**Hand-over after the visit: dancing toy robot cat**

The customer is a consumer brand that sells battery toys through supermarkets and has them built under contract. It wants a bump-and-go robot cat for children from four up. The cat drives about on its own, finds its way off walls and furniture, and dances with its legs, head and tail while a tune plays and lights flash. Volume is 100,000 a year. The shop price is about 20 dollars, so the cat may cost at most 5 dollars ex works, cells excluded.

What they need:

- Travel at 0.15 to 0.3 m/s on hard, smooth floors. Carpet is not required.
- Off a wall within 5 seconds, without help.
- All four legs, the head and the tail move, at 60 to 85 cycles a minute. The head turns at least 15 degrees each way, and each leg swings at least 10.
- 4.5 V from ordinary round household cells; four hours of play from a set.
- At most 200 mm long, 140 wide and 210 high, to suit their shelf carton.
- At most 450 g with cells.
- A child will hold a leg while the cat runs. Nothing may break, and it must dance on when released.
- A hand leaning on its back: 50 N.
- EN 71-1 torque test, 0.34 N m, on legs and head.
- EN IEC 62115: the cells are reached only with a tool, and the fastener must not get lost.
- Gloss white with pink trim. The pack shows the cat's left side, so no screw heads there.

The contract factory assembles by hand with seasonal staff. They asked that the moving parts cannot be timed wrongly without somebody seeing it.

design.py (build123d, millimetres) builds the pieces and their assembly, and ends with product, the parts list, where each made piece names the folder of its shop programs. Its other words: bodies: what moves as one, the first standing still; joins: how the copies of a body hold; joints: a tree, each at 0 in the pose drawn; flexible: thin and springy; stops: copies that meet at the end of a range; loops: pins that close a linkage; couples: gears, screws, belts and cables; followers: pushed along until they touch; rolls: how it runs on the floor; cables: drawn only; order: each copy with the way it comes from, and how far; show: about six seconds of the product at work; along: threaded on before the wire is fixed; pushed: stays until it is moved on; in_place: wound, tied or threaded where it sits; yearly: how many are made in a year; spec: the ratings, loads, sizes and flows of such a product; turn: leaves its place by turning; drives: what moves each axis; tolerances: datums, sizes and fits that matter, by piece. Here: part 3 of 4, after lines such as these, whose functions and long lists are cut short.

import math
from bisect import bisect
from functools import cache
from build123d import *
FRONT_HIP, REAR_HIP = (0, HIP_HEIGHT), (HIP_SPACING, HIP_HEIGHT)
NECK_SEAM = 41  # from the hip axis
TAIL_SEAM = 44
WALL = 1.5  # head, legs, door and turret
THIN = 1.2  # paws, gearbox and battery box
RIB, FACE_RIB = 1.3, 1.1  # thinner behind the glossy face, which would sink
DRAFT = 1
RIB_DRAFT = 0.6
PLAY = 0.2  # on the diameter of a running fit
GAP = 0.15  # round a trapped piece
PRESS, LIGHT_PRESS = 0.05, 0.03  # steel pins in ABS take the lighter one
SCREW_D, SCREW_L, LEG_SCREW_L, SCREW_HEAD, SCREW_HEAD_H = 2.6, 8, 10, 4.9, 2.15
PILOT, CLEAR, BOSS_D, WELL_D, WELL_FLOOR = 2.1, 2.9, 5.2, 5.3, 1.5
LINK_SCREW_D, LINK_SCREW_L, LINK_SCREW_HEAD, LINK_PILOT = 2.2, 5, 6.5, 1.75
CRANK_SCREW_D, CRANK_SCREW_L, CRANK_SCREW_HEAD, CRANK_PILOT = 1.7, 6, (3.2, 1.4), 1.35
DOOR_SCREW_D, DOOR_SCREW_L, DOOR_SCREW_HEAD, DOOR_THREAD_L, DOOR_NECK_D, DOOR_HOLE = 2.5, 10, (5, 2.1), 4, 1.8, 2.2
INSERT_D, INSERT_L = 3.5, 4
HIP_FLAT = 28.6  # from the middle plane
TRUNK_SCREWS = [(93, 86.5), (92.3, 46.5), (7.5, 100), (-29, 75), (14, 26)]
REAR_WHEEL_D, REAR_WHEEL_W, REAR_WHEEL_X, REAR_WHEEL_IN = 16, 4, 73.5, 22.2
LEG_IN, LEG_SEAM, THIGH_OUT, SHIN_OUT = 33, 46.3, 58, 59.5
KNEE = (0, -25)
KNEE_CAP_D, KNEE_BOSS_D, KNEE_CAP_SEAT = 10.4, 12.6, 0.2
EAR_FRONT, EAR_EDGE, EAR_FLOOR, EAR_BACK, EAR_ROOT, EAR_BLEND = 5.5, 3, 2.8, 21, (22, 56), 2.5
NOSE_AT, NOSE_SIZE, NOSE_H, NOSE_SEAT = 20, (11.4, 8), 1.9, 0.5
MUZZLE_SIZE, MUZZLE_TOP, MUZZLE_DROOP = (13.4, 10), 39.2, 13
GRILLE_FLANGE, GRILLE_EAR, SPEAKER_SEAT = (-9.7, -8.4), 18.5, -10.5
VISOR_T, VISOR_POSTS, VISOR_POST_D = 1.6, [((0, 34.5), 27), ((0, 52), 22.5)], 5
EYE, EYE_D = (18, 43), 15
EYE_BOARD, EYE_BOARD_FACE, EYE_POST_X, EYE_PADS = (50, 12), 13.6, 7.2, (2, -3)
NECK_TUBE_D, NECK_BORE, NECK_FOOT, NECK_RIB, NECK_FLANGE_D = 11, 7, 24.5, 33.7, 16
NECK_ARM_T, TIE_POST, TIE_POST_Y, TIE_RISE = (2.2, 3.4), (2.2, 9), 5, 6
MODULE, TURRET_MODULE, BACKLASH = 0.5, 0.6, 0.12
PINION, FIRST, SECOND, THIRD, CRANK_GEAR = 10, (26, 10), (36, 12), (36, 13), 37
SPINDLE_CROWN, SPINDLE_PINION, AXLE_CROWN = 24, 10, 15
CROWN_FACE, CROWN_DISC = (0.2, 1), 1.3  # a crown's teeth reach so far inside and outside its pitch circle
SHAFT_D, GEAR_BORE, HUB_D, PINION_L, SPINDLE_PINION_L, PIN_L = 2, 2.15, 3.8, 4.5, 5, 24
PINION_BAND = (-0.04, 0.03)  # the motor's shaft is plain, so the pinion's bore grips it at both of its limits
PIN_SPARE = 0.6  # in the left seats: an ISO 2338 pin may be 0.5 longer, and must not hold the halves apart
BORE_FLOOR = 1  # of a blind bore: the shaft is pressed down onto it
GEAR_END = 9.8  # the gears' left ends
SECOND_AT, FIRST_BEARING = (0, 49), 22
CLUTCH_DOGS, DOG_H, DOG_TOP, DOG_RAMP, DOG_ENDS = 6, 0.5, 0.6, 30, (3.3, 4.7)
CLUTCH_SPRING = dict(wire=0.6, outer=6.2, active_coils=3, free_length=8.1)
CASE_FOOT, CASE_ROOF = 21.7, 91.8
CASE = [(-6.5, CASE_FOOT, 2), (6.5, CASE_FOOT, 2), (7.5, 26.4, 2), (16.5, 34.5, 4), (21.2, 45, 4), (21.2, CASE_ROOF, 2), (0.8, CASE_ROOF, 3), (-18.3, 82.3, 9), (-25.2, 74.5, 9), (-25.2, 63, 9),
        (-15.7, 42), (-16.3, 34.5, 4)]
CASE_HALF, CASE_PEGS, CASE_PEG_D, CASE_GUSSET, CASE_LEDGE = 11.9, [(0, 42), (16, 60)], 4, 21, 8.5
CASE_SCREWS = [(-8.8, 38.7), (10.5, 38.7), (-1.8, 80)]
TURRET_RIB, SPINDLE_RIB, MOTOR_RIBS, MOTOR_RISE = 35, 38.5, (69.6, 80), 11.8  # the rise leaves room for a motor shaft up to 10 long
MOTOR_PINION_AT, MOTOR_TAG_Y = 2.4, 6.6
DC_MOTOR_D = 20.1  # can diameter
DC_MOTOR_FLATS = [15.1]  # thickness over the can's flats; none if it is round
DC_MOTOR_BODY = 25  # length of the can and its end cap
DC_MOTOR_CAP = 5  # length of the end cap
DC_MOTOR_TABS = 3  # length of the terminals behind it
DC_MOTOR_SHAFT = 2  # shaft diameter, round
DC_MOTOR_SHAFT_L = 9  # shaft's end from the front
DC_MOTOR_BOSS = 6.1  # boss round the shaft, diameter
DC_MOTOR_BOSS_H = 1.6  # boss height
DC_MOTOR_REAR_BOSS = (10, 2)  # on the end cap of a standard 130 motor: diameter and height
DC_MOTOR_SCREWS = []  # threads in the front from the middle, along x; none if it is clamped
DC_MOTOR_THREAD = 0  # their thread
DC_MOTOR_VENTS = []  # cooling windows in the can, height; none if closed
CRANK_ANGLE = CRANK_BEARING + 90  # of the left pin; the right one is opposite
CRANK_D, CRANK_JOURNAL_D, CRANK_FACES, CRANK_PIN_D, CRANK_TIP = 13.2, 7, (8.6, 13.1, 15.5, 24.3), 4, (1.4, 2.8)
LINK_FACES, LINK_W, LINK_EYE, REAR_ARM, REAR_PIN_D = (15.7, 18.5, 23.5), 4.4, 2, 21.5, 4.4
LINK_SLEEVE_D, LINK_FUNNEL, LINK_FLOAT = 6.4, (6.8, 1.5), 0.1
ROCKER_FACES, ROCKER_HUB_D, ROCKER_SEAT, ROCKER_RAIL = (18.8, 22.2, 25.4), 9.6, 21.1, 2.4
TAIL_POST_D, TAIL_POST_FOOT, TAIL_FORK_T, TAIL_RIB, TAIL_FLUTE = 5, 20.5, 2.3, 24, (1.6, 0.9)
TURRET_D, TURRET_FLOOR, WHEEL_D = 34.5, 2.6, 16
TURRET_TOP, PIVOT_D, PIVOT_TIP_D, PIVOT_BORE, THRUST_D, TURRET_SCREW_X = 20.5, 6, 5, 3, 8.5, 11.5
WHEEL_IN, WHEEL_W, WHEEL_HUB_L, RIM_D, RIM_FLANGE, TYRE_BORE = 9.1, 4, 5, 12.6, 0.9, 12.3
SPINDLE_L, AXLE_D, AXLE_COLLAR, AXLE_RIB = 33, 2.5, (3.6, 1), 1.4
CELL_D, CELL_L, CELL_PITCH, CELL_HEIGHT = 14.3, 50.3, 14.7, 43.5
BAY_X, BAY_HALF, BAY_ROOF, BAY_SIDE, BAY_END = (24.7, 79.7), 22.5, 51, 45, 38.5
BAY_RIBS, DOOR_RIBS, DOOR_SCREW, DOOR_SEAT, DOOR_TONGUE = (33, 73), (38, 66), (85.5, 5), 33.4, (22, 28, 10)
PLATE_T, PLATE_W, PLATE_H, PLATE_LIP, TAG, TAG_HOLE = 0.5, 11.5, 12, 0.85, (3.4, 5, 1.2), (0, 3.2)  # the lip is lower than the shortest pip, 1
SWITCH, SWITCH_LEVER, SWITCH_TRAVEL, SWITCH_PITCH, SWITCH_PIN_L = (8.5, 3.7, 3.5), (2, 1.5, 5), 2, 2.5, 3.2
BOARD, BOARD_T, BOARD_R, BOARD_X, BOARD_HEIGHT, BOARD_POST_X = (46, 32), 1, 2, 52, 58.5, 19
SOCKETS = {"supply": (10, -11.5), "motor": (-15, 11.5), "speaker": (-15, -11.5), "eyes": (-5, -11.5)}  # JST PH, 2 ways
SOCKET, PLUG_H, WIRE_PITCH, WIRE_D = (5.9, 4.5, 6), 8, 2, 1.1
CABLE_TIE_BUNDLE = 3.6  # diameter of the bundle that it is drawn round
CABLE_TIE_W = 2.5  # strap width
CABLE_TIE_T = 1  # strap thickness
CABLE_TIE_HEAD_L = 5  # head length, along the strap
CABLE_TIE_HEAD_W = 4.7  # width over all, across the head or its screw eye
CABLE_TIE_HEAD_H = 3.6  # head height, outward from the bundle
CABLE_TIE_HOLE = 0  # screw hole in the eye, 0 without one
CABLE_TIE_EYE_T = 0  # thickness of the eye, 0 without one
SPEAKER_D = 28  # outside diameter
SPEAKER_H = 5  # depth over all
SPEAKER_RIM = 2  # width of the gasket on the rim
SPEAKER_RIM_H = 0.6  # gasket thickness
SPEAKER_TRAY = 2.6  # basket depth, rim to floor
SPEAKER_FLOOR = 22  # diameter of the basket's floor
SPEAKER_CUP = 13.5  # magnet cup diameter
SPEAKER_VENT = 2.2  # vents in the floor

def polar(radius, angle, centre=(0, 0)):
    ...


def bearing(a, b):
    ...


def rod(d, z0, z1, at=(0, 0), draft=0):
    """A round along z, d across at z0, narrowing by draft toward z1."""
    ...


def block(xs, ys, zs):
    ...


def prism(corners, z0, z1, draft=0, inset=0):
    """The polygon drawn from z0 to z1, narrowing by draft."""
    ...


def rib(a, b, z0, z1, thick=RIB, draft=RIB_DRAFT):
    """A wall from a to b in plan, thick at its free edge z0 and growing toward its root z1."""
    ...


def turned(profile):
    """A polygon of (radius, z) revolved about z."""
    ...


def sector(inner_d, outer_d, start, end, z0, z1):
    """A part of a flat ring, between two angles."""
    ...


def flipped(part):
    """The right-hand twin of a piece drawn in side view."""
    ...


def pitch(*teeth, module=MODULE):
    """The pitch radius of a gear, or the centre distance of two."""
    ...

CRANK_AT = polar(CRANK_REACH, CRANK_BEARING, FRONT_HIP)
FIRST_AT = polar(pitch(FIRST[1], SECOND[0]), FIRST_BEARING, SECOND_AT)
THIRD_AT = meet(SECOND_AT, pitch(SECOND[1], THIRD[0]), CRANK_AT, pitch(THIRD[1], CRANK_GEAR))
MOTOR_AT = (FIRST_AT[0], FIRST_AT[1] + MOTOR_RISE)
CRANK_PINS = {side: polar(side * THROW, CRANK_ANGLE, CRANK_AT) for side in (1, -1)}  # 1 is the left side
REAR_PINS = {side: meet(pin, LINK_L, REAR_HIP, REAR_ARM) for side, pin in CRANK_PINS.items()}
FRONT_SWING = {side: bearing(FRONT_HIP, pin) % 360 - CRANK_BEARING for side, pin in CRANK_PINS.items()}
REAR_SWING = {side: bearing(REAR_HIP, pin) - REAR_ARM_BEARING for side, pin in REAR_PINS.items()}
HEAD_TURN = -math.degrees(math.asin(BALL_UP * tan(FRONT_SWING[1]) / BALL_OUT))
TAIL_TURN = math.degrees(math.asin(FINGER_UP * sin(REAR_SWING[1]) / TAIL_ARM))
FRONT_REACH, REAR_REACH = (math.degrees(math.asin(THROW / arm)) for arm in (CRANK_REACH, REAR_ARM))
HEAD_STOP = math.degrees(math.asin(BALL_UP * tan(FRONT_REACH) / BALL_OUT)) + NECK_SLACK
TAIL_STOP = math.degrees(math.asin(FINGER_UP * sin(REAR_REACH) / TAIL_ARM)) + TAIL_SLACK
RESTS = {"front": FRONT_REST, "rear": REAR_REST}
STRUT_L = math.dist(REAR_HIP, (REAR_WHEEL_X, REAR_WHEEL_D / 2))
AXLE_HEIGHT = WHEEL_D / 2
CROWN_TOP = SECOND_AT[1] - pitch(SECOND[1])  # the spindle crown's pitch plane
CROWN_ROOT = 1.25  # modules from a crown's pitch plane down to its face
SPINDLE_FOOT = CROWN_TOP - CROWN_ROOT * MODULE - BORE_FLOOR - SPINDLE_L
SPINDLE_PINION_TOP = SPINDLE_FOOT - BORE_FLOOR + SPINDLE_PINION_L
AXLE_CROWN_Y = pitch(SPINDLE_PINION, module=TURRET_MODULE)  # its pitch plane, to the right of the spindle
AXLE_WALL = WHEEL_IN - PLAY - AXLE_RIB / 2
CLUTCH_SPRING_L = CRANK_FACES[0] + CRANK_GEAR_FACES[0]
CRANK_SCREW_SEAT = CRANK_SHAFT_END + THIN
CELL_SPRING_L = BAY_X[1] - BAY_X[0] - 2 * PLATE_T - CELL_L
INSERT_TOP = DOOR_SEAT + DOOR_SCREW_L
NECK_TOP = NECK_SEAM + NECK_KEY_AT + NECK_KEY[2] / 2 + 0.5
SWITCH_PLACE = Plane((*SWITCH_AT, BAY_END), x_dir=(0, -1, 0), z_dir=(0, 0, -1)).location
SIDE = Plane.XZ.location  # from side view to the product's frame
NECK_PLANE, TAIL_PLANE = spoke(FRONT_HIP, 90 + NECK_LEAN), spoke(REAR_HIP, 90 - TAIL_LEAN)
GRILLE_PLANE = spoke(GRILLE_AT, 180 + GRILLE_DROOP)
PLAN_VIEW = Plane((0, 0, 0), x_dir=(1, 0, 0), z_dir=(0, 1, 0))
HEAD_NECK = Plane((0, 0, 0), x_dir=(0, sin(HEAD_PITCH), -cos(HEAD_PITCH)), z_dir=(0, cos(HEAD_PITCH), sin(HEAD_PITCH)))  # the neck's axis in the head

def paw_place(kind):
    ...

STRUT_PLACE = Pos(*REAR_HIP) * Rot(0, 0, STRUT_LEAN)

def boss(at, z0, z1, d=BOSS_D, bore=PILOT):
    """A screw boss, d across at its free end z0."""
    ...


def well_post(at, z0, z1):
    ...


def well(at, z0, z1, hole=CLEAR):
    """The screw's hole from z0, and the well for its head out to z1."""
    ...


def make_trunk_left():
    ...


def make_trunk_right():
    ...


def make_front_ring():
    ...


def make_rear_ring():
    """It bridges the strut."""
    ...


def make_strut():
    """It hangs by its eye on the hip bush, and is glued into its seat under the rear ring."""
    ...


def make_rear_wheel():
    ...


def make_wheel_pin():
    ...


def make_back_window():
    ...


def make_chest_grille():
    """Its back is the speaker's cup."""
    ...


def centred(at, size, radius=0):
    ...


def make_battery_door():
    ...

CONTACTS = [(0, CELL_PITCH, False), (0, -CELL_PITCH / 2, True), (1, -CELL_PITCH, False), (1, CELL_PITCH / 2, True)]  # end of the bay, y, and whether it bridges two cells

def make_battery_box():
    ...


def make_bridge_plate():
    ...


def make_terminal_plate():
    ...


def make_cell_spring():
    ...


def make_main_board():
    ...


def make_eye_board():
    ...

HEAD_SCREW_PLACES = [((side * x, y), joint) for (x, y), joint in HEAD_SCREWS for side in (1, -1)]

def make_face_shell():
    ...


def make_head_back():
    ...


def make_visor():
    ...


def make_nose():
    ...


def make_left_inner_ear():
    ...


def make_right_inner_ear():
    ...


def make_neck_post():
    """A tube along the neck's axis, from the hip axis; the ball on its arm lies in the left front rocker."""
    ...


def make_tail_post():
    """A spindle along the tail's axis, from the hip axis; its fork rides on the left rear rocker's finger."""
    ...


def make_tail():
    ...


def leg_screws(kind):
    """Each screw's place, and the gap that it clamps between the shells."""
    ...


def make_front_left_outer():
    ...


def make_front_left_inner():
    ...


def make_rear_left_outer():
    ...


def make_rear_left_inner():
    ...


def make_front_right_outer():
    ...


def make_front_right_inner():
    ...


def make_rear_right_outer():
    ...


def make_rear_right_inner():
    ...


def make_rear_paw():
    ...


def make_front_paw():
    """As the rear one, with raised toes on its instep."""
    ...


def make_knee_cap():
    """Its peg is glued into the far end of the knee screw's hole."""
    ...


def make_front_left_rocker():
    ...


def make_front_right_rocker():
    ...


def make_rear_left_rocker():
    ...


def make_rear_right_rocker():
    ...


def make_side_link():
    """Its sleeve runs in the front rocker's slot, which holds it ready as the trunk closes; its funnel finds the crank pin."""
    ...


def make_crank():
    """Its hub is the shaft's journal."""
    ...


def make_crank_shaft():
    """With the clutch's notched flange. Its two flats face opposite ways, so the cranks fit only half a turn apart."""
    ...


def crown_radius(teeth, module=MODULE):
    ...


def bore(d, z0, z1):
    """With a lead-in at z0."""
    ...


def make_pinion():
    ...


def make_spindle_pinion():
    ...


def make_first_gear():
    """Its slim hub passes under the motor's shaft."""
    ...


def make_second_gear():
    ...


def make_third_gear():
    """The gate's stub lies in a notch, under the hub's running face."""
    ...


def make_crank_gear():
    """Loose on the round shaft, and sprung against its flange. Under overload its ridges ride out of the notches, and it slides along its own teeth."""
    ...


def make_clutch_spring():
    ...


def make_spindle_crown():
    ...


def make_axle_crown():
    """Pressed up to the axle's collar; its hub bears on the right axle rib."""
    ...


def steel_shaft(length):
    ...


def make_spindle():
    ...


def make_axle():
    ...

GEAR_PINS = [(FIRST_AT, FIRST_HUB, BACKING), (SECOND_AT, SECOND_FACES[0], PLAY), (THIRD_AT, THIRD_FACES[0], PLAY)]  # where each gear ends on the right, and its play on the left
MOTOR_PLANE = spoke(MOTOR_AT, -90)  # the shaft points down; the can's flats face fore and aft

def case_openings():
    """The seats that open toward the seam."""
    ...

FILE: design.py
def case_half(screwed):
    wall, x, floor = CASE_HALF - THIN, MOTOR_AT[0], PIN_L / 2 + (0.1 if screwed else PIN_SPARE)
    with BuildPart() as half:
        add(prism(CASE, 0, CASE_HALF, RIB_DRAFT))
        inside = [rib((-4.5, TURRET_RIB), (4.5, TURRET_RIB), 0, 11), rib((CASE_SCREWS[0][0] + 1.5, SPINDLE_RIB), (CASE_SCREWS[1][0] - 1.5, SPINDLE_RIB), 0, 11)]
        inside += [rib((start, y), (x + 9.5, y), 0, 11) for start, y in ((x - 9.3, MOTOR_AT[1] - RIB / 2 - 0.12), (x - 9.3, MOTOR_RIBS[0]), (CASE_SCREWS[2][0] + 1.5, MOTOR_RIBS[1]))]
        inside += [well_post(at, 0, 11) if screwed else boss(at, 0, 11) for at in CASE_SCREWS]
        add(prism(CASE, 0, wall, RIB_DRAFT, THIN) - inside, mode=Mode.SUBTRACT)
        for at, end, play in GEAR_PINS:
            add([rod(HUB_D + 0.2, PLAY - end if screwed else GEAR_END + play, wall, at, -RIB_DRAFT), rod(HUB_D + 1, CASE_HALF, floor + 1, at)])
            add(rod(SHAFT_D + 0.05, floor, -2, at, -RIB_DRAFT) if screwed else rod(SHAFT_D - LIGHT_PRESS, floor, -2, at), mode=Mode.SUBTRACT)
        add([rod(CRANK_JOURNAL_D + 3, CASE_HALF, CRANK_FACES[1] - PLAY, CRANK_AT), *(rod(CASE_PEG_D, CASE_HALF, CASE_HALF + 3, at, 3) for at in CASE_PEGS)])
        add(rod(CRANK_JOURNAL_D + PLAY, 5, 15, CRANK_AT), mode=Mode.SUBTRACT)
        add(case_openings(), mode=Mode.SUBTRACT)
        if screwed:
            add([well(at, 0, 15) for at in CASE_SCREWS], mode=Mode.SUBTRACT)
            pointer = [polar(CRANK_D / 2 + out, CRANK_ANGLE + 180 + angle, CRANK_AT) for out, angle in ((0.3, 0), (3, -9), (3, 9))]
            add(prism(pointer, CASE_HALF, CASE_HALF + 0.6))  # the crank pin is set to it before the trunk closes
    return half.part


def make_gearbox_left():
    return case_half(False)


def make_gearbox_right():
    return flipped(case_half(True))


# ---------------------------------------------------------------- turret, drawn in the product's frame
TURRET_SCREWS = [(side * TURRET_SCREW_X, 0) for side in (1, -1)]
TURRET_SEAM, PIVOT_TOP = TURRET_FLOOR + WALL, TURRET_RIB + RIB / 2 + 0.5
PIVOT_COLLAR = (CASE_FOOT + THIN + PLAY, CASE_FOOT + 2 * THIN + PLAY)


def along_axle(d, y0, y1):
    return PLAN_VIEW * rod(d, y0, y1).moved(Pos(0, -AXLE_HEIGHT))


def make_wheel_carrier():
    """Its long, greased pivot runs in the gearbox's floor and in a rib. The cat rests on its shoulder; lifted, it hangs by its collar."""
    r, under, thrust, journal, tip = TURRET_D / 2, TURRET_TOP - WALL, THRUST_D / 2, PIVOT_D / 2, PIVOT_TIP_D / 2
    with BuildPart() as carrier:
        add(turned([(0, under), (r - WALL - 0.25, under), (r - WALL, TURRET_SEAM), (r, TURRET_SEAM), (r - 0.25, TURRET_TOP, 1.5), (thrust, TURRET_TOP), (thrust, CASE_FOOT), (journal, CASE_FOOT),
                    (journal, PIVOT_COLLAR[0]), (thrust, PIVOT_COLLAR[0]), (thrust, PIVOT_COLLAR[1]), (journal, PIVOT_COLLAR[1]),
                    (tip, TURRET_RIB - RIB), (tip, PIVOT_TOP - 0.2), (tip - 0.2, PIVOT_TOP), (0, PIVOT_TOP)]))
        add(rod(HUB_D + 1, SPINDLE_PINION_TOP + PLAY + GAP, under, draft=-DRAFT))
        add([rib((-4, y), (4, y), AXLE_HEIGHT, under, AXLE_RIB) for y in (-AXLE_WALL, AXLE_WALL)])
        add([boss(at, AXLE_HEIGHT, under) for at in TURRET_SCREWS])
        add([rod(SHAFT_D + PLAY, 10, TURRET_TOP), rod(PIVOT_BORE, PIVOT_TOP, under, draft=RIB_DRAFT), along_axle(AXLE_D + PLAY, -WHEEL_IN, WHEEL_IN)], mode=Mode.SUBTRACT)
    return carrier.part


def make_turret_disc():
    r, gear = TURRET_D / 2, crown_radius(AXLE_CROWN, TURRET_MODULE) + 0.25
    pocket = (AXLE_CROWN_Y - 0.9, AXLE_CROWN_Y + CROWN_ROOT * TURRET_MODULE + CROWN_DISC + 0.4)
    with BuildPart() as disc:
        add(turned([(0, TURRET_FLOOR), (r, TURRET_FLOOR, 0.8), (r, TURRET_SEAM), (0, TURRET_SEAM)]))
        add([sector(2 * (r - WALL - 1.2), 2 * (r - WALL - 0.1), angle - 45, angle + 45, TURRET_SEAM, TURRET_SEAM + 1.2) for angle in (0, 180)])
        add(along_axle(2 * gear + 2, pocket[0] - 1, pocket[1] + 1) & block((-9, 9), (0, 9), (0, TURRET_SEAM)))  # a blister under the crown
        add([rib((-4, y), (4, y), AXLE_HEIGHT, TURRET_SEAM, AXLE_RIB) for y in (-AXLE_WALL, AXLE_WALL)])
        add([well_post(at, AXLE_HEIGHT, TURRET_SEAM) for at in TURRET_SCREWS])
        add([along_axle(2 * gear, *pocket), along_axle(AXLE_D + PLAY, -WHEEL_IN, WHEEL_IN), *(well(at, AXLE_HEIGHT, 2) for at in TURRET_SCREWS)], mode=Mode.SUBTRACT)
        add([prism(centred((0, side * (WHEEL_IN + WHEEL_W / 2 + 0.1)), (WHEEL_D - 0.8, WHEEL_W + 0.5), 0.5), 2, 7) for side in (1, -1)], mode=Mode.SUBTRACT)
    return disc.part


def turret_wheel(rim):
    """A hub and web inside the given rim."""
    r = rim[-1][0]
    with BuildPart() as wheel:
        add(turned([(0, 0), *rim, (r - 1.3, WHEEL_W), (r - 1.4, 1.5), (2.5, 1.5), (2.4, WHEEL_HUB_L), (0, WHEEL_HUB_L)]))
        add(bore(SHAFT_D - PRESS, 0, WHEEL_HUB_L - BORE_FLOOR), mode=Mode.SUBTRACT)
    return wheel.part


def make_drive_wheel():
    """On the right. At a wall its tyre's pull adds to the spindle's torque, and both swing the turret the same way."""
    r = RIM_D / 2
    return turret_wheel([(r + RIM_FLANGE, 0), (r + RIM_FLANGE, 1), (r, 1), (r, WHEEL_W)])


def make_skid_wheel():
    """On the left, without a tyre: it grips enough to keep the turret straight, and skids when the turret swings."""
    return turret_wheel([(WHEEL_D / 2, 0, 0.6), (WHEEL_D / 2, WHEEL_W, 0.6)])


def make_tyre():
    with BuildPart() as tyre:
        add(turned([(TYRE_BORE / 2, 1), (WHEEL_D / 2, 1, 0.6), (WHEEL_D / 2, WHEEL_W, 0.6), (TYRE_BORE / 2, WHEEL_W)]))
    return tyre.part


# ---------------------------------------------------------------- bought parts
def tapping_screw(d, length, head, high):
    with BuildPart() as screw:
        add(turned([(0, -length), (0.1 * d, -length), (d / 2, -length + 0.8 * d), (d / 2, 0), (head / 2, 0), (head / 2, 0.55 * high), (0.6 * d, high), (0, high)]))
        with BuildSketch(Plane.XY.offset(high)):  # cross recess
            Rectangle(d, 0.25 * d)
            Rectangle(0.25 * d, d)
        extrude(amount=-0.6 * high, mode=Mode.SUBTRACT)
    return screw.part


def make_screw():
    return tapping_screw(SCREW_D, SCREW_L, SCREW_HEAD, SCREW_HEAD_H)


def make_leg_screw():
    return tapping_screw(SCREW_D, LEG_SCREW_L, SCREW_HEAD, SCREW_HEAD_H)


def make_link_screw():
    return tapping_screw(LINK_SCREW_D, LINK_SCREW_L, LINK_SCREW_HEAD, 1.8)


def make_crank_screw():
    return tapping_screw(CRANK_SCREW_D, CRANK_SCREW_L, *CRANK_SCREW_HEAD)


def make_door_screw():
    """Its neck is thinner than its thread's core."""
    r, neck, (head, high), thread = DOOR_SCREW_D / 2, DOOR_NECK_D / 2, DOOR_SCREW_HEAD, DOOR_THREAD_L - DOOR_SCREW_L
    with BuildPart() as screw:
        add(turned([(0, -DOOR_SCREW_L), (r - 0.3, -DOOR_SCREW_L), (r, 0.3 - DOOR_SCREW_L), (r, thread), (neck, thread), (neck, 0), (head / 2, 0), (head / 2, 0.45 * high), (0.3 * head, high), (0, high)]))
        with BuildSketch(Plane.XY.offset(high)):  # cross recess
            Rectangle(2 * r, r / 2)
            Rectangle(r / 2, 2 * r)
        extrude(amount=-0.6 * high, mode=Mode.SUBTRACT)
    return screw.part


def make_door_insert():
    with BuildPart() as insert:
        Cylinder(INSERT_D / 2, INSERT_L, align=(Align.CENTER, Align.CENTER, Align.MAX))
        Hole(DOOR_SCREW_D / 2)
    return insert.part


def make_gear_pin():
    return steel_shaft(PIN_L)


def make_cell():
    r = CELL_D / 2
    with BuildPart() as cell:
        add(turned([(0, 0), (r - 0.4, 0), (r, 0.5), (r, CELL_L - 1.7), (r - 0.4, CELL_L - 1.2), (2.55, CELL_L - 1.2), (2.55, CELL_L), (0, CELL_L)]))
    return cell.part


def dc_motor_helper(width, top, length):
    with BuildSketch(Plane.XY.offset(top)) as outline:
        Circle(width / 2)
        for flats in DC_MOTOR_FLATS:
            Rectangle(width + 1, flats + width - DC_MOTOR_D, mode=Mode.INTERSECT)
    return extrude(outline.sketch, -length)


def make_dc_motor_motor():
    top = Align.CENTER, Align.CENTER, Align.MAX
    with BuildPart() as motor:
        add(dc_motor_helper(DC_MOTOR_D, 0, DC_MOTOR_BODY - DC_MOTOR_CAP))
        fillet(motor.faces().sort_by(Axis.Z)[-1].edges(), 0.9)  # the can is drawn from sheet
        add(dc_motor_helper(DC_MOTOR_D - 1, DC_MOTOR_CAP - DC_MOTOR_BODY, DC_MOTOR_CAP))  # plastic end cap
        Cylinder(DC_MOTOR_BOSS / 2, DC_MOTOR_BOSS_H, align=(Align.CENTER, Align.CENTER, Align.MIN))
        Cylinder(DC_MOTOR_SHAFT / 2 + 0.02, 2 * DC_MOTOR_BOSS_H + 2, mode=Mode.SUBTRACT)
        with Locations((0, 0, -DC_MOTOR_BODY)):
            Cylinder(DC_MOTOR_REAR_BOSS[0] / 2, DC_MOTOR_REAR_BOSS[1], align=top)  # rear bearing
        with Locations((-DC_MOTOR_D * 0.33, 0, -DC_MOTOR_BODY), (DC_MOTOR_D * 0.33, 0, -DC_MOTOR_BODY)):
            Box(0.4, DC_MOTOR_D * 0.1, DC_MOTOR_TABS, align=top)  # terminals
        for x in DC_MOTOR_SCREWS:
            with Locations((x, 0, 0)):
                Cylinder(DC_MOTOR_THREAD / 2, 6, mode=Mode.SUBTRACT)
        for high in DC_MOTOR_VENTS:
            with Locations((0, DC_MOTOR_D / 2, -high), (0, -DC_MOTOR_D / 2, -high)):
                Box(DC_MOTOR_D * 0.35, 4, high, mode=Mode.SUBTRACT)
    return motor.part


def make_dc_motor_shaft():
    with BuildPart() as shaft:
        with Locations((0, 0, -DC_MOTOR_BOSS_H - 0.9)):
            Cylinder(DC_MOTOR_SHAFT / 2, DC_MOTOR_SHAFT_L + DC_MOTOR_BOSS_H + 0.9, align=(Align.CENTER, Align.CENTER, Align.MIN))
        chamfer(shaft.edges().group_by(Axis.Z)[-1], 0.2)
    return shaft.part


def make_speaker_basket():
    a, b, g = SPEAKER_D / 2 - SPEAKER_RIM - 0.8, SPEAKER_FLOOR / 2, -SPEAKER_RIM_H
    with BuildPart() as basket:
        with BuildSketch(Plane.XZ):  # 0.5 mm sheet, pressed to a tray with a flat rim
            with BuildLine():
                Polyline((0, -SPEAKER_TRAY), (b, -SPEAKER_TRAY), (a, g), (SPEAKER_D / 2, g), (SPEAKER_D / 2, g - 0.5), (a + 0.5, g - 0.5), (b + 0.4, -SPEAKER_TRAY - 0.5), (0, -SPEAKER_TRAY - 0.5), close=True)
            make_face()
        revolve(axis=Axis.Z)
        with PolarLocations((SPEAKER_CUP + SPEAKER_FLOOR) / 4, 6):
            Cylinder(SPEAKER_VENT / 2, 100, mode=Mode.SUBTRACT)
        with Locations((0, 0, -SPEAKER_H)):
            Cylinder(SPEAKER_CUP / 2, SPEAKER_H - SPEAKER_TRAY, align=(Align.CENTER, Align.CENTER, Align.MIN))  # the magnet in its cup
        fillet(basket.edges().group_by(Axis.Z)[0], 0.5)
    return basket.part


def make_speaker_cone():
    a, g, c = SPEAKER_D / 2 - SPEAKER_RIM, -SPEAKER_RIM_H, SPEAKER_CUP * 0.36
    roll, low = 0.07 * SPEAKER_D, -SPEAKER_TRAY + 0.6
    with BuildPart() as cone:
        with BuildSketch(Plane.XZ):  # rim, roll, cone and dome: one curve drawn twice, 0.25 mm apart
            with BuildLine():
                for up in (0, 0.25):
                    Line((a - 0.02, g + up), (a - 0.8, g + up))
                    ThreePointArc((a - 0.8, g + up), (a - 0.8 - roll / 2, g + up + 0.1 * roll), (a - 0.8 - roll, g + up))
                    Line((a - 0.8 - roll, g + up), (c, low + up))
                    ThreePointArc((c, low + up), (c / 2, low + up + 0.19 * c), (0, low + up + 0.25 * c))
                Line((a - 0.02, g), (a - 0.02, g + 0.25))
                Line((0, low + 0.25 * c), (0, low + 0.25 * c + 0.25))
            make_face()
        revolve(axis=Axis.Z)
    return cone.part


def make_speaker_gasket():
    with BuildPart() as gasket:
        Cylinder(SPEAKER_D / 2, SPEAKER_RIM_H, align=(Align.CENTER, Align.CENTER, Align.MAX))
        Cylinder(SPEAKER_D / 2 - SPEAKER_RIM, SPEAKER_RIM_H, align=(Align.CENTER, Align.CENTER, Align.MAX), mode=Mode.SUBTRACT)
    return gasket.part


def make_speaker_terminals():
    wide = (SPEAKER_FLOOR - SPEAKER_CUP) / 2 - 0.6
    with BuildPart() as terminals:
        with Locations((0, -(SPEAKER_FLOOR + SPEAKER_CUP) / 4, -SPEAKER_TRAY - 0.5)):
            Box(SPEAKER_CUP * 0.38, wide, 0.6, align=(Align.CENTER, Align.CENTER, Align.MAX))
        with Locations((-SPEAKER_CUP * 0.1, -(SPEAKER_FLOOR + SPEAKER_CUP) / 4, -SPEAKER_TRAY - 1.1), (SPEAKER_CUP * 0.1, -(SPEAKER_FLOOR + SPEAKER_CUP) / 4, -SPEAKER_TRAY - 1.1)):
            Cylinder(min(wide, SPEAKER_CUP * 0.2) * 0.4, 0.2, align=(Align.CENTER, Align.CENTER, Align.MAX))  # solder
    return terminals.part


def make_switch_body():
    """Its back lies on z = 0; the lever points to +z and slides along x."""
    (length, width, high), foot = SWITCH, (Align.CENTER, Align.CENTER, Align.MIN)
    with BuildPart() as body:
        Box(length - 0.4, width - 0.4, high, align=foot)
        with Locations((0, 0, 0.8)):  # steel frame
            Box(length, width, high - 0.8, align=foot)
        with Locations((0, 0, high)):
            Box(SWITCH_LEVER[0] + SWITCH_TRAVEL + 0.2, SWITCH_LEVER[1] + 0.2, 2, mode=Mode.SUBTRACT)
        with Locations((0, 0, -SWITCH_PIN_L)):
            with GridLocations(SWITCH_PITCH, 0, 3, 1):
                Box(0.6, 0.4, SWITCH_PIN_L, align=foot)
    return body.part


def make_switch_lever():
    with BuildPart() as lever:
        with Locations((-SWITCH_TRAVEL / 2, 0, SWITCH[2] - 0.95)):
            Box(*SWITCH_LEVER[:2], SWITCH_LEVER[2] + 0.95, align=(Align.CENTER, Align.CENTER, Align.MIN))
    return lever.part

def make_cable_tie_tie():
    r = CABLE_TIE_BUNDLE / 2
    with BuildPart() as tie:
        with Locations((-r - CABLE_TIE_T / 2, 0, -r - CABLE_TIE_HEAD_H / 2)):
            Box(CABLE_TIE_HEAD_L, CABLE_TIE_HEAD_W, CABLE_TIE_HEAD_H)
            fillet(tie.edges().filter_by(Axis.Z), CABLE_TIE_HEAD_L / 5)
            fillet(tie.faces().sort_by(Axis.Z)[0].edges(), CABLE_TIE_T / 3)
            Box(CABLE_TIE_T * 2, CABLE_TIE_W + 0.6, CABLE_TIE_HEAD_H, mode=Mode.SUBTRACT)  # the slot for the tail
            Box(CABLE_TIE_T, CABLE_TIE_W, CABLE_TIE_HEAD_H)  # the tail, cut flush
        with BuildSketch(Plane.XZ):  # the strap leaves the head sideways and comes back down into it
            Circle(r + CABLE_TIE_T)
            with Locations((-(r + CABLE_TIE_T) / 2, -(r + CABLE_TIE_T) / 2)):
                Rectangle(r + CABLE_TIE_T, r + CABLE_TIE_T)
            Circle(r, mode=Mode.SUBTRACT)
            with Locations((-r / 2, -r / 2)):
                Rectangle(r, r, mode=Mode.SUBTRACT)
        extrude(amount=CABLE_TIE_W / 2, both=True)
        if CABLE_TIE_HOLE:  # the screw eye below the head, its back flush with the head's side, so that the tail runs along the wall
            with BuildSketch(Plane((-r - CABLE_TIE_T / 2 - CABLE_TIE_HEAD_L / 2, 0, -r - CABLE_TIE_HEAD_H - CABLE_TIE_HOLE), (0, 1, 0), (1, 0, 0))):
                Circle(CABLE_TIE_HOLE)
                with Locations((0, CABLE_TIE_HOLE / 2 + 0.5)):
                    Rectangle(1.4 * CABLE_TIE_HOLE, CABLE_TIE_HOLE + 1)
                Circle(CABLE_TIE_HOLE / 2, mode=Mode.SUBTRACT)
            extrude(amount=CABLE_TIE_EYE_T)
    return tie.part


def make_socket():
    with BuildPart() as socket:
        Box(*SOCKET, align=(Align.CENTER, Align.CENTER, Align.MIN))
        with Locations((0, 0, 1.5)):
            Box(SOCKET[0] - 1.1, SOCKET[1] - 1.1, SOCKET[2], align=(Align.CENTER, Align.CENTER, Align.MIN), mode=Mode.SUBTRACT)
            with Locations((0, SOCKET[1] / 2, 0)):  # keyway
                Box(1.2, 2, SOCKET[2], align=(Align.CENTER, Align.CENTER, Align.MIN), mode=Mode.SUBTRACT)
    return socket.part


def make_plug():
    with BuildPart() as plug:
        add(prism(centred((0, 0), (SOCKET[0] - 1.08, SOCKET[1] - 1.08)), 1.5, SOCKET[2] + 0.2))
        add([prism(centred((0, 0), SOCKET), SOCKET[2] + 0.2, PLUG_H), prism(centred((0, SOCKET[1] / 2 - 0.5), (1, 1)), 2, SOCKET[2] + 0.2)])
    return plug.part


# ---------------------------------------------------------------- where the pieces stand
SIDES, KINDS = {1: "left", -1: "right"}, ("front", "rear")
HIPS = {"front": FRONT_HIP, "rear": REAR_HIP}
LEG_ANGLES = {(kind, side): RESTS[kind] + swing[side] for kind, swing in zip(KINDS, (FRONT_SWING, REAR_SWING)) for side in SIDES}
LEGS = {(kind, side): SIDE * Pos(*HIPS[kind]) * Rot(0, 0, angle) for (kind, side), angle in LEG_ANGLES.items()}
STRUTS = SIDE * STRUT_PLACE
NECK = SIDE * NECK_PLANE.location * Rot(0, 0, HEAD_TURN)
HEAD = NECK * Pos(0, 0, NECK_SEAM) * HEAD_NECK.location.inverse()
TAIL = SIDE * TAIL_PLANE.location * Rot(0, 0, TAIL_TURN)
GRILLE = SIDE * GRILLE_PLANE.location
SPEAKER = GRILLE * Pos(0, 0, SPEAKER_SEAT)
MOTOR = SIDE * MOTOR_PLANE.location * Rot(0, 0, 90)
CRANKS = SIDE * Pos(*CRANK_AT) * Rot(0, 0, CRANK_ANGLE)
AXLE = SIDE * Pos(0, AXLE_HEIGHT)
MAIN_BOARD = Pos(BOARD_X, 0, BOARD_HEIGHT)
EYES = HEAD * Pos(0, EYE[1], EYE_BOARD_FACE - BOARD_T)
TIE = NECK * Pos(0, TIE_POST_Y + (TIE_POST[0] - CABLE_TIE_BUNDLE) / 2, NECK_TOP + TIE_RISE)
PLUGS = {name: MAIN_BOARD * Pos(*at, BOARD_T) for name, at in SOCKETS.items()}
CELLS = [(0, -CELL_PITCH), (1, 0), (0, CELL_PITCH)]  # the end of the bay at each minus pole, and y


def meshed(angle, at, teeth, mate_at, mate):
    """The angle at which a spur gear meshes with one that stands at angle."""
    line = bearing(at, mate_at)
    return line + 180 + 180 / mate - (angle - line) * teeth / mate


THIRD_ANGLE = meshed(CRANK_ANGLE, CRANK_AT, CRANK_GEAR, THIRD_AT, THIRD[1])
SECOND_ANGLE = meshed(THIRD_ANGLE, THIRD_AT, THIRD[0], SECOND_AT, SECOND[1])
FIRST_ANGLE = meshed(SECOND_ANGLE, SECOND_AT, SECOND[0], FIRST_AT, FIRST[1])
MOTOR_ANGLE = 180 / PINION - 180 + (FIRST_ANGLE - 90) * FIRST[0] / PINION
SPINDLE_ANGLE = 180 / SPINDLE_CROWN - 90 + (SECOND_ANGLE + 90) * SECOND[1] / SPINDLE_CROWN


def facing(at, z, way):
    """A place whose z points along way."""
    return Location((*at, z), (0, 90 - 90 * way, 0))


def outward(side, z, at=(0, 0)):
    return facing(at, side * z, side)


def inward(side, z, at=(0, 0)):
    return facing(at, side * z, -side)


def bay_end(end, y, z):
    """A place on an end wall of the battery bay, facing the cells."""
    way = 1 - 2 * end
    return Plane((BAY_X[end], y, z), x_dir=(0, way, 0), z_dir=(way, 0, 0)).location


def link_place(side):
    return SIDE * outward(side, LINK_FACES[0], CRANK_PINS[side]) * Rot(0, 0, 90 + side * (bearing(CRANK_PINS[side], REAR_PINS[side]) - 90))


if __name__ == "__main__":
    screw, leg_screw, link_screw, gear_pin, cell, socket, plug = make_screw(), make_leg_screw(), make_link_screw(), make_gear_pin(), make_cell(), make_socket(), make_plug()
    front_ring, rear_ring, strut, rear_wheel, wheel_pin = make_front_ring(), make_rear_ring(), make_strut(), make_rear_wheel(), make_wheel_pin()
    paws, knee_cap, crank, side_link = {"front": make_front_paw(), "rear": make_rear_paw()}, make_knee_cap(), make_crank(), make_side_link()
    crank_screw, cell_spring, bridge_plate, terminal_plate = make_crank_screw(), make_cell_spring(), make_bridge_plate(), make_terminal_plate()
    assembly = Compound(children=[
        SIDE * make_trunk_left(),  # Trunk left
        SIDE * make_trunk_right(),  # Trunk right
        *[SIDE * facing(at, -WELL_FLOOR, -1) * screw for at in TRUNK_SCREWS],  # Trunk screw
        SIDE * make_back_window(),  # Back window
        GRILLE * make_chest_grille(),  # Chest grille
        SPEAKER * make_speaker_basket(),  # Speaker basket
        SPEAKER * make_speaker_cone(),  # Speaker cone
        SPEAKER * make_speaker_gasket(),  # Speaker gasket
        SPEAKER * make_speaker_terminals(),  # Speaker terminals
        *[SIDE * outward(side, HIP_FLAT, FRONT_HIP) * front_ring for side in SIDES],  # Front ring
        *[STRUTS * outward(side, HIP_FLAT) * rear_ring for side in SIDES],  # Rear ring
        *[STRUTS * outward(side, HIP_FLAT) * strut for side in SIDES],  # Strut
        *[STRUTS * outward(side, REAR_WHEEL_IN + REAR_WHEEL_W / 2, (0, -STRUT_L)) * rear_wheel for side in SIDES],  # Rear wheel
        *[STRUTS * outward(side, REAR_WHEEL_IN - PLAY / 2, (0, -STRUT_L)) * wheel_pin for side in SIDES],  # Wheel pin
        make_battery_box(),  # Battery box
        *[bay_end(end, y, BAY_ROOF) * bridge_plate for end, y, bridge in CONTACTS if bridge],  # Bridge plate
        *[bay_end(end, y, BAY_ROOF) * terminal_plate for end, y, bridge in CONTACTS if not bridge],  # Terminal plate
        *[bay_end(end, y, CELL_HEIGHT) * Pos(0, 0, PLATE_T) * cell_spring for end, y in CELLS],  # Cell spring
        *[bay_end(end, y, CELL_HEIGHT) * Pos(0, 0, PLATE_T + CELL_SPRING_L) * cell for end, y in CELLS],  # Cell
        SIDE * make_battery_door(),  # Battery door
        facing(DOOR_SCREW, DOOR_SEAT, -1) * make_door_screw(),  # Door screw
        Pos(*DOOR_SCREW, INSERT_TOP) * make_door_insert(),  # Door insert
        SWITCH_PLACE * make_switch_body(),  # Switch body
        SWITCH_PLACE * make_switch_lever(),  # Switch lever
        MAIN_BOARD * make_main_board(),  # Main board
        *[MAIN_BOARD * Pos(side * BOARD_POST_X, 0, BOARD_T) * screw for side in SIDES],  # Board screw
        *[place * socket for place in PLUGS.values()],  # Socket
        *[place * plug for place in PLUGS.values()],  # Plug
        SIDE * make_gearbox_left(),  # Gearbox left
        SIDE * make_gearbox_right(),  # Gearbox right
        *[SIDE * facing(at, -WELL_FLOOR, -1) * screw for at in CASE_SCREWS],  # Gearbox screw
        *[SIDE * Pos(*at, PIN_SPARE - PIN_L / 2) * gear_pin for at, *ends in GEAR_PINS],  # Gear pin
        MOTOR * make_dc_motor_motor(),  # Motor can
        MOTOR * make_dc_motor_shaft(),  # Motor shaft
        MOTOR * Pos(0, 0, MOTOR_PINION_AT) * Rot(0, 0, MOTOR_ANGLE) * make_pinion(),  # Pinion
        SIDE * Pos(*FIRST_AT) * Rot(0, 0, FIRST_ANGLE) * make_first_gear(),  # First gear
        SIDE * Pos(*SECOND_AT) * Rot(0, 0, SECOND_ANGLE) * make_second_gear(),  # Second gear
        SIDE * Pos(*THIRD_AT) * Rot(0, 0, THIRD_ANGLE) * make_third_gear(),  # Third gear
        CRANKS * make_crank_gear(),  # Crank gear
        CRANKS * Pos(0, 0, -CRANK_FACES[0]) * make_clutch_spring(),  # Clutch spring
        CRANKS * make_crank_shaft(),  # Crank shaft
        *[CRANKS * outward(side, 0) * crank for side in SIDES],  # Crank
        *[CRANKS * outward(side, CRANK_SCREW_SEAT) * crank_screw for side in SIDES],  # Crank screw
        *[link_place(side) * side_link for side in SIDES],  # Side link
        *[SIDE * inward(side, LINK_FACES[0] - LINK_FLOAT, REAR_PINS[side]) * link_screw for side in SIDES],  # Link screw
        Pos(0, 0, CROWN_TOP) * Rot(0, 0, SPINDLE_ANGLE) * make_spindle_crown(),  # Spindle crown
        Pos(0, 0, SPINDLE_FOOT) * make_spindle(),  # Spindle
        Pos(0, 0, SPINDLE_PINION_TOP) * Rot(180, 0, 0) * make_spindle_pinion(),  # Spindle pinion
        make_wheel_carrier(),  # Wheel carrier
        make_turret_disc(),  # Turret disc
        *[facing(at, AXLE_HEIGHT - WELL_FLOOR, -1) * screw for at in TURRET_SCREWS],  # Turret screw
        AXLE * make_axle(),  # Axle
        AXLE * Pos(0, 0, -AXLE_CROWN_Y) * Rot(0, 0, 90) * make_axle_crown(),  # Axle crown
        AXLE * outward(-1, WHEEL_IN) * make_drive_wheel(),  # Drive wheel
        AXLE * outward(-1, WHEEL_IN) * make_tyre(),  # Tyre
        AXLE * outward(1, WHEEL_IN) * make_skid_wheel(),  # Skid wheel
        LEGS["front", 1] * make_front_left_outer(),  # Front left outer
        LEGS["front", 1] * make_front_left_inner(),  # Front left inner
        LEGS["front", 1] * make_front_left_rocker(),  # Front left rocker
        LEGS["front", -1] * make_front_right_outer(),  # Front right outer
        LEGS["front", -1] * make_front_right_inner(),  # Front right inner
        LEGS["front", -1] * make_front_right_rocker(),  # Front right rocker
        LEGS["rear", 1] * make_rear_left_outer(),  # Rear left outer
        LEGS["rear", 1] * make_rear_left_inner(),  # Rear left inner
        LEGS["rear", 1] * make_rear_left_rocker(),  # Rear left rocker
        LEGS["rear", -1] * make_rear_right_outer(),  # Rear right outer
        LEGS["rear", -1] * make_rear_right_inner(),  # Rear right inner
        LEGS["rear", -1] * make_rear_right_rocker(),  # Rear right rocker
        *[LEGS["front", side] * Pos(0, 0, (side - 1) * LEG_SEAM) * paw_place("front") * paws["front"] for side in SIDES],  # Front paw
        *[LEGS["rear", side] * Pos(0, 0, (side - 1) * LEG_SEAM) * paw_place("rear") * paws["rear"] for side in SIDES],  # Rear paw
        *[leg * outward(side, SHIN_OUT - KNEE_CAP_SEAT, KNEE) * knee_cap for (kind, side), leg in LEGS.items()],  # Knee cap
        *[leg * inward(side, LEG_SEAM - gap / 2 - WELL_FLOOR, at) * leg_screw for (kind, side), leg in LEGS.items() for at, gap in leg_screws(kind)],  # Leg screw
        *[leg * inward(side, ROCKER_SEAT) * screw for (kind, side), leg in LEGS.items()],  # Rocker screw
        NECK * make_neck_post(),  # Neck post
        TIE * Rot(90, 0, 0) * make_cable_tie_tie(),  # Cable tie
        HEAD * make_face_shell(),  # Face shell
        HEAD * make_head_back(),  # Head back
        *[HEAD * facing(at, joint - WELL_FLOOR, -1) * screw for at, joint in HEAD_SCREW_PLACES],  # Head screw
        HEAD * make_visor(),  # Visor
        *[HEAD * facing(at, seat - WELL_FLOOR, -1) * screw for at, seat in VISOR_POSTS],  # Visor screw
        HEAD * Pos(0, NOSE_AT, MUZZLE_TOP - NOSE_SEAT) * make_nose(),  # Nose
        HEAD * Pos(0, 0, EAR_FLOOR) * make_left_inner_ear(),  # Left inner ear
        HEAD * Pos(0, 0, EAR_FLOOR) * make_right_inner_ear(),  # Right inner ear
        EYES * make_eye_board(),  # Eye board
        *[EYES * facing((side * EYE_POST_X, 0), 0, -1) * screw for side in SIDES],  # Eye screw
        TAIL * make_tail_post(),  # Tail post
        TAIL * Pos(0, 0, TAIL_SEAM) * make_tail(),  # Tail
    ])


# ---------------------------------------------------------------- the product
def spot(place, *at):
    return list((place * Pos(*at)).position)


def heading(place, *way):
    return list(Vector(spot(place, *way)) - place.position)


def copies(piece, count, first=1):
    return [f"{piece}-{k}" for k in range(first, first + count)]


def made(material, finish, *names):
    return {name: {"folder": name.lower().replace(" ", "_"), "material": material, "finish": finish} for name in names}


def put(pieces, way=None, travel=0):
    step = {"put": [pieces] if isinstance(pieces, str) else pieces}
    return {**step, "from": way, "travel": travel} if way else step


def group(name, *steps):
    return {"group": name, "steps": list(steps)}


def hinge(name, on, moves, place, **more):
    return {"name": name, "type": "hinge", "on": on, "moves": moves, "at": spot(place, 0, 0, 0), "axis": heading(place, 0, 0, 1), **more}


def swing(reach, pose):
    return [round(-reach - pose, 1), round(reach - pose, 1)]


UP, DOWN, LEFT, RIGHT = [0, 0, 1], [0, 0, -1], [0, -1, 0], [0, 1, 0]
OUT = {1: LEFT, -1: RIGHT}
FORE, AFT = heading(HEAD, 0, 0, 1), heading(HEAD, 0, 0, -1)
WHITE, PINK, HOT_PINK, BLACK, SMOKE, NATURAL = "#f4f4f6 plastic", "#f0608a plastic", "#ff5fa8 plastic", "#18181a plastic", "#141416 plastic", "#e8e4d8 plastic"
LEG_NAMES = {(kind, side): f"{kind} {SIDES[side]}" for kind, side in LEGS}
LEG_COPIES = {leg: {**{part: f"{name.capitalize()} {part}-1" for part in ("outer", "inner", "rocker")}, "paw": f"{leg[0].capitalize()} paw-{1 + (leg[1] < 0)}", "cap": f"Knee cap-{k}",
                    "knee screw": f"Leg screw-{2 * k - 1}", "paw screw": f"Leg screw-{2 * k}", "rocker screw": f"Rocker screw-{k}",
                    **({"link screw": f"Link screw-{k - 2}"} if leg[0] == "rear" else {})} for k, (leg, name) in enumerate(LEG_NAMES.items(), 1)}
MOTOR_RPM, MOTOR_RATED, EFFICIENCY = 6000, 0.0007, 0.6  # rpm at which the controller holds it, of 8000 in free travel at 4.5 V; N m at its best, near 6900 rpm; on fresh cells it stalls at 0.0021
WIRE_SHEAR_MODULUS, DOG_FRICTION = 81500, 0.2
CLUTCH_RATE = WIRE_SHEAR_MODULUS * CLUTCH_SPRING["wire"] ** 4 / (8 * (CLUTCH_SPRING["outer"] - CLUTCH_SPRING["wire"]) ** 3 * CLUTCH_SPRING["active_coils"])
CLUTCH_FORCE = CLUTCH_RATE * (CLUTCH_SPRING["free_length"] - CLUTCH_SPRING_L + DOG_H)
CLUTCH_LIFT = 2 / sum(DOG_ENDS) / math.tan(math.radians(DOG_RAMP) + math.atan(DOG_FRICTION)) - 2 * DOG_FRICTION / pitch(CRANK_GEAR)  # N for each N mm, less the drag of teeth and bore
CLUTCH_TORQUE = CLUTCH_FORCE * (1 / CLUTCH_LIFT + DOG_FRICTION * CLUTCH_SPRING["outer"] / 2) / 1000  # N m; the limbs ask 0.007


def flank(side):
    """The steps that fit one trunk half with its wheel, rings, legs, rockers and link."""
    k, out, inside = 1 + (side < 0), OUT[side], OUT[-side]
    steps = [put(f"Trunk {SIDES[side]}-1"), put(f"@{SIDES[side]} strut", out, 15), put([f"Front ring-{k}", f"Rear ring-{k}"], out, 15)]
    for kind in KINDS:
        leg = LEG_COPIES[kind, side]
        steps += [put(f"@{LEG_NAMES[kind, side]} leg", out, 20), put(leg["rocker"], inside, 45), put(leg["rocker screw"], inside, 35)]
    return steps + [put(f"Side link-{k}", inside, 25), put(f"Link screw-{k}", inside, 25)]


def lead(colour, *points):
    """A 26 AWG wire through points, each given with the body that holds it."""
    through = []
    for k, (body, at) in enumerate(points):
        way = Vector(points[min(k + 1, len(points) - 1)][1]) - Vector(points[max(k - 1, 0)][1])
        through.append([body, list(at), list(way.normalized())])
    return {"d": WIRE_D, "finish": f"{colour} plastic", "through": through}


def fixed(*points):
    return [("frame", at) for at in points]


def plugged(name, pole):
    """The two points at which a wire leaves its plug."""
    return [spot(PLUGS[name], pole * WIRE_PITCH / 2, 0, PLUG_H + rise) for rise in (0, 2)]


def tag(end, y):
    return [spot(bay_end(end, y, BAY_ROOF), 0, TAG[1] + rise, PLATE_T / 2) for rise in (0, 2)]


def switch_pin(k):
    return [spot(SWITCH_PLACE, k * SWITCH_PITCH, 0, -SWITCH_PIN_L - rise) for rise in (0, 4)]


def over_gearbox(y):
    """The way aft between the gearbox's roof and the back window."""
    x, z, rise = max(corner[0] for corner in CASE), CASE_ROOF, WIRE_D
    return [(x - 4, y, z + rise), (x + 0.5, y, z + rise), (x + 6, y, z - 2)]


def motor_lead(pole):
    y = pole * MOTOR_TAG_Y
    return fixed((MOTOR_AT[0] + 1, y, CASE_ROOF + 0.9), *over_gearbox(y), (34 + pole, 7 + 3 * pole, 78), *plugged("motor", pole)[::-1])


def speaker_lead(pole):
    pad, y = [spot(SPEAKER, pole * SPEAKER_CUP / 10, -(SPEAKER_FLOOR + SPEAKER_CUP) / 4 - out, -SPEAKER_TRAY - 1.8) for out in (0, 1.5)], -CASE_HALF - 2.5
    return fixed(*pad, (-20, y + 0.5, 46.5 + pole), (0, y, 52 + pole), (19 - pole, y, 54.5 + pole), (26.5 - pole, y, 62), (28 - pole, y + 1, 70 + pole), (33, y + 2, 75 + pole), *plugged("speaker", pole)[::-1])


def eye_lead(pole):
    """Through the tie and down the hollow neck, where it twists with the head."""
    y = 0.7 * pole
    in_head = [spot(EYES, -pole * EYE_PADS[0], EYE_PADS[1], back) for back in (0, -3)] + [spot(HEAD, -3 - y, 30, 3)]
    in_head += [spot(TIE, -pole * WIRE_D / 2, -1, rise) for rise in (3, -2)]
    in_head += [spot(NECK, *at) for at in ((-0.3 * pole, 1.5 + y, NECK_SEAM + 4), (0, y, NECK_RIB), (2, y, NECK_FOOT + 3.5), (6, y, NECK_FOOT + 2.3))]
    return [("head", at) for at in in_head] + fixed((6, y - 1, 93.8), *over_gearbox(y), (40 + pole, y - 8, 79 + pole), *plugged("eyes", pole)[::-1])


product = {
    "name": "Dancing toy robot cat",
    "yearly": 100000,
    "pieces": {
        **made("ABS", WHITE, "Trunk left", "Trunk right", "Strut", "Face shell", "Head back", "Battery door", "Battery box", "Gearbox left", "Gearbox right",
               *(f"{name.capitalize()} {shell}" for name in LEG_NAMES.values() for shell in ("outer", "inner"))),
        **made("ABS", PINK, "Front ring", "Rear ring", "Knee cap", "Nose", "Left inner ear", "Right inner ear"),
        **made("ABS", HOT_PINK, "Front paw", "Rear paw", "Chest grille"),
        **made("ABS", BLACK, "Turret disc"),
        **made("acetal (POM)", BLACK, "Wheel carrier", "Skid wheel"),
        **made("PC", SMOKE, "Visor", "Back window"),
        **made("PP", BLACK, "Rear wheel"),
        **made("TPE", HOT_PINK, "Tail"),
        **made("rubber", "black rubber", "Tyre"),
        **made("acetal (POM)", WHITE, "Neck post", "Tail post", "Pinion", "Second gear", "Crank gear", "Crank", "Axle crown", "Drive wheel"),
        **made("PA6", NATURAL, "First gear", "Third gear", "Spindle crown", "Spindle pinion", "Crank shaft", "Side link", *(f"{name.capitalize()} rocker" for name in LEG_NAMES.values())),
        **made("cold-heading steel C10C", "nickel", "Wheel pin", "Spindle", "Axle"),
        **made("steel DC01", "nickel", "Bridge plate", "Terminal plate"),
        **made("spring steel", "nickel", "Cell spring", "Clutch spring"),
        **made("FR4", "green plastic", "Main board", "Eye board"),
        **{f"{place} screw": {"bought": f"TAPPING {SCREW_D}x{SCREW_L}"} for place in ("Trunk", "Board", "Gearbox", "Turret", "Rocker", "Head", "Visor", "Eye")},
        "Leg screw": {"bought": f"TAPPING {SCREW_D}x{LEG_SCREW_L}"},
        "Link screw": {"bought": "washer-head tapping screw 2.2 x 5", "material": "steel", "finish": "zinc steel",
                       "threads": [{"male": True, "d": LINK_SCREW_D, "pitch": -1, "from": [0, 0, 0], "to": [0, 0, -LINK_SCREW_L]}]},
        "Crank screw": {"bought": f"TAPPING {CRANK_SCREW_D}x{CRANK_SCREW_L}"},
        "Door screw": {"bought": "captive pan-head screw M2.5 x 10, thread 4 long", "material": "steel", "finish": "zinc steel",
                       "threads": [{"male": True, "d": DOOR_SCREW_D, "pitch": 0.45, "from": [0, 0, DOOR_THREAD_L - DOOR_SCREW_L], "to": [0, 0, -DOOR_SCREW_L]}]},
        "Door insert": {"bought": f"INSERT M{DOOR_SCREW_D}x{INSERT_L}"},
        "Gear pin": {"bought": f"ISO2338 {SHAFT_D}x{PIN_L}"},
        "Cell": {"bought": "CELL AA", "grams": 23},  # alkaline
        "Motor can": {"bought": "small brushed DC motor 130, 6 V, 12500 rpm", "material": "steel", "finish": "zinc steel", "grams": 16.6},
        "Motor shaft": {"bought": "small brushed DC motor 130, 6 V, 12500 rpm", "material": "steel", "finish": "steel", "grams": 0.27},
        "Speaker basket": {"bought": "small loudspeaker 28 x 5, 8 ohm, 0.5 W", "material": "zinc steel", "finish": "zinc steel", "grams": 5.2},
        "Speaker cone": {"bought": "small loudspeaker 28 x 5, 8 ohm, 0.5 W", "material": "paper or polyester film", "finish": "black", "grams": 0.16, "flexible": True},
        "Speaker gasket": {"bought": "small loudspeaker 28 x 5, 8 ohm, 0.5 W", "material": "grey board", "finish": "grey", "grams": 0.08},
        "Speaker terminals": {"bought": "small loudspeaker 28 x 5, 8 ohm, 0.5 W", "material": "epoxy board with solder pads", "finish": "green", "grams": 0.03},
        "Switch body": {"bought": "slide switch SPDT, 8.5 x 3.7, 2 mm travel, lever 5", "material": "zinc steel", "finish": "zinc steel", "grams": 0.24},
        "Switch lever": {"bought": "slide switch SPDT, 8.5 x 3.7, 2 mm travel, lever 5", "material": "pom", "finish": BLACK, "grams": 0.04},
        "Cable tie": {"bought": "cable tie 2.5 x 100, nylon, 80 N", "material": "pa66", "finish": NATURAL, "grams": 0.3, "flexible": True},
        "Socket": {"bought": "JST PH header B2B-PH-K, 2 ways, 2 A", "material": "PA6", "finish": NATURAL, "grams": 0.15},
        "Plug": {"bought": "JST PH plug PHR-2, 2 ways, 2 A", "material": "PA6", "finish": NATURAL, "grams": 0.12},
    },
    "tolerances": {"Pinion": {"features": [{"at": [0, 0, PINION_L / 2], "d": SHAFT_D - PRESS, "size": list(PINION_BAND)}]}},
    "bodies": {
        "frame": ["Trunk left-1"],
        "rotor": ["Motor shaft-1", "Pinion-1"],
        "first gear": ["First gear-1"], "second gear": ["Second gear-1"], "third gear": ["Third gear-1"],
        "cranks": ["Crank gear-1", "Clutch spring-1", "Crank shaft-1", *copies("Crank", 2), *copies("Crank screw", 2)],
        "spindle": ["Spindle-1", "Spindle crown-1", "Spindle pinion-1"],
        "turret": ["Wheel carrier-1", "Turret disc-1", *copies("Turret screw", 2)],
        "drive wheels": ["Axle-1", "Axle crown-1", "Drive wheel-1", "Tyre-1", "Skid wheel-1"],
        **{f"{LEG_NAMES[leg]} leg": list(parts.values()) for leg, parts in LEG_COPIES.items()},
        "left link": ["Side link-1"], "right link": ["Side link-2"],
        "left rear wheel": ["Rear wheel-1"], "right rear wheel": ["Rear wheel-2"],
        "head": ["Neck post-1", "Cable tie-1", "Face shell-1", "Head back-1", "Visor-1", "Nose-1", "Left inner ear-1", "Right inner ear-1", "Eye board-1",
                 *copies("Head screw", 4), *copies("Visor screw", 2), *copies("Eye screw", 2)],
        "tail": ["Tail post-1", "Tail-1"],
        "switch": ["Switch lever-1"],
    },
    "joins": [
        *([f"{kind.capitalize()} ring-{k}", f"Trunk {name}-1", "glue"] for kind in KINDS for k, name in enumerate(SIDES.values(), 1)),
        *([f"Strut-{k}", f"Trunk {name}-1", "glue"] for k, name in enumerate(SIDES.values(), 1)),
        *([piece, "Face shell-1", "glue"] for piece in ("Nose-1", "Left inner ear-1", "Right inner ear-1")),
        ["Speaker gasket-1", "Chest grille-1", "glue"],
        *([parts["cap"], parts["outer"], "glue"] for parts in LEG_COPIES.values()),
        *([f"Wheel pin-{k}", f"Strut-{k}", "press"] for k in (1, 2)),
        *([pin, "Gearbox left-1", "press"] for pin in copies("Gear pin", 3)),
        ["Pinion-1", "Motor shaft-1", "press"], ["Spindle pinion-1", "Spindle-1", "press"], ["Spindle crown-1", "Spindle-1", "press"],
        *([piece, "Axle-1", "press"] for piece in ("Axle crown-1", "Drive wheel-1", "Skid wheel-1")),
        ["Tyre-1", "Drive wheel-1", "press"], ["Door insert-1", "Battery box-1", "press"],
        ["Tail-1", "Tail post-1", "overmould"], ["Switch body-1", "Battery box-1", "snap"], ["Cable tie-1", "Neck post-1", "tie"],
        *([piece, "Battery box-1", "press"] for piece in (*copies("Bridge plate", 2), *copies("Terminal plate", 2))),
        ["Cell spring-1", "Bridge plate-1", "solder"], ["Cell spring-2", "Bridge plate-2", "solder"], ["Cell spring-3", "Terminal plate-1", "solder"],
        *([piece, "Main board-1", "solder"] for piece in copies("Socket", len(SOCKETS))),
        *([f"Plug-{k + 1}", f"Socket-{k + 1}", "press"] for k in range(len(SOCKETS))),  # held by their contacts and a friction lock
    ],
    "joints": [
        hinge("crank", "frame", "cranks", CRANKS),
        hinge("third gear", "frame", "third gear", SIDE * Pos(*THIRD_AT)),
        hinge("second gear", "frame", "second gear", SIDE * Pos(*SECOND_AT)),
        hinge("first gear", "frame", "first gear", SIDE * Pos(*FIRST_AT)),
        hinge("rotor", "frame", "rotor", MOTOR),
        hinge("spindle", "frame", "spindle", Pos(0, 0, SPINDLE_RIB)),
        hinge("turret", "frame", "turret", Pos(0, 0, TURRET_RIB)),
        hinge("drive wheels", "turret", "drive wheels", AXLE),
        # The cranks set the limbs' ranges; each hip's stops lie just beyond, for a hand that forces the leg.
        *(hinge(f"{LEG_NAMES['front', side]} hip", "frame", f"{LEG_NAMES['front', side]} leg", LEGS["front", side] * Pos(0, 0, side * HIP_FLAT), range=swing(FRONT_REACH, FRONT_SWING[side])) for side in SIDES),
        *(hinge(f"{LEG_NAMES['rear', side]} hip", "frame", f"{LEG_NAMES['rear', side]} leg", LEGS["rear", side] * Pos(0, 0, side * HIP_FLAT), range=swing(REAR_REACH, REAR_SWING[side])) for side in SIDES),
        *(hinge(f"{name} link", "cranks", f"{name} link", link_place(side) * Pos(0, 0, LINK_FUNNEL[1] + 1)) for side, name in SIDES.items()),
        hinge("neck", "frame", "head", NECK * Pos(0, 0, NECK_RIB), range=swing(HEAD_STOP, HEAD_TURN)),
        hinge("tail", "frame", "tail", TAIL * Pos(0, 0, TAIL_RIB), range=swing(TAIL_STOP, TAIL_TURN)),
        *(hinge(f"{name} rear wheel", "frame", f"{name} rear wheel", STRUTS * Pos(0, -STRUT_L, side * (REAR_WHEEL_IN + REAR_WHEEL_W / 2))) for side, name in SIDES.items()),
        {"name": "switch", "type": "slide", "on": "frame", "moves": "switch", "at": spot(SWITCH_PLACE, 0, 0, 0), "axis": LEFT, "range": [0, SWITCH_TRAVEL]},
    ],
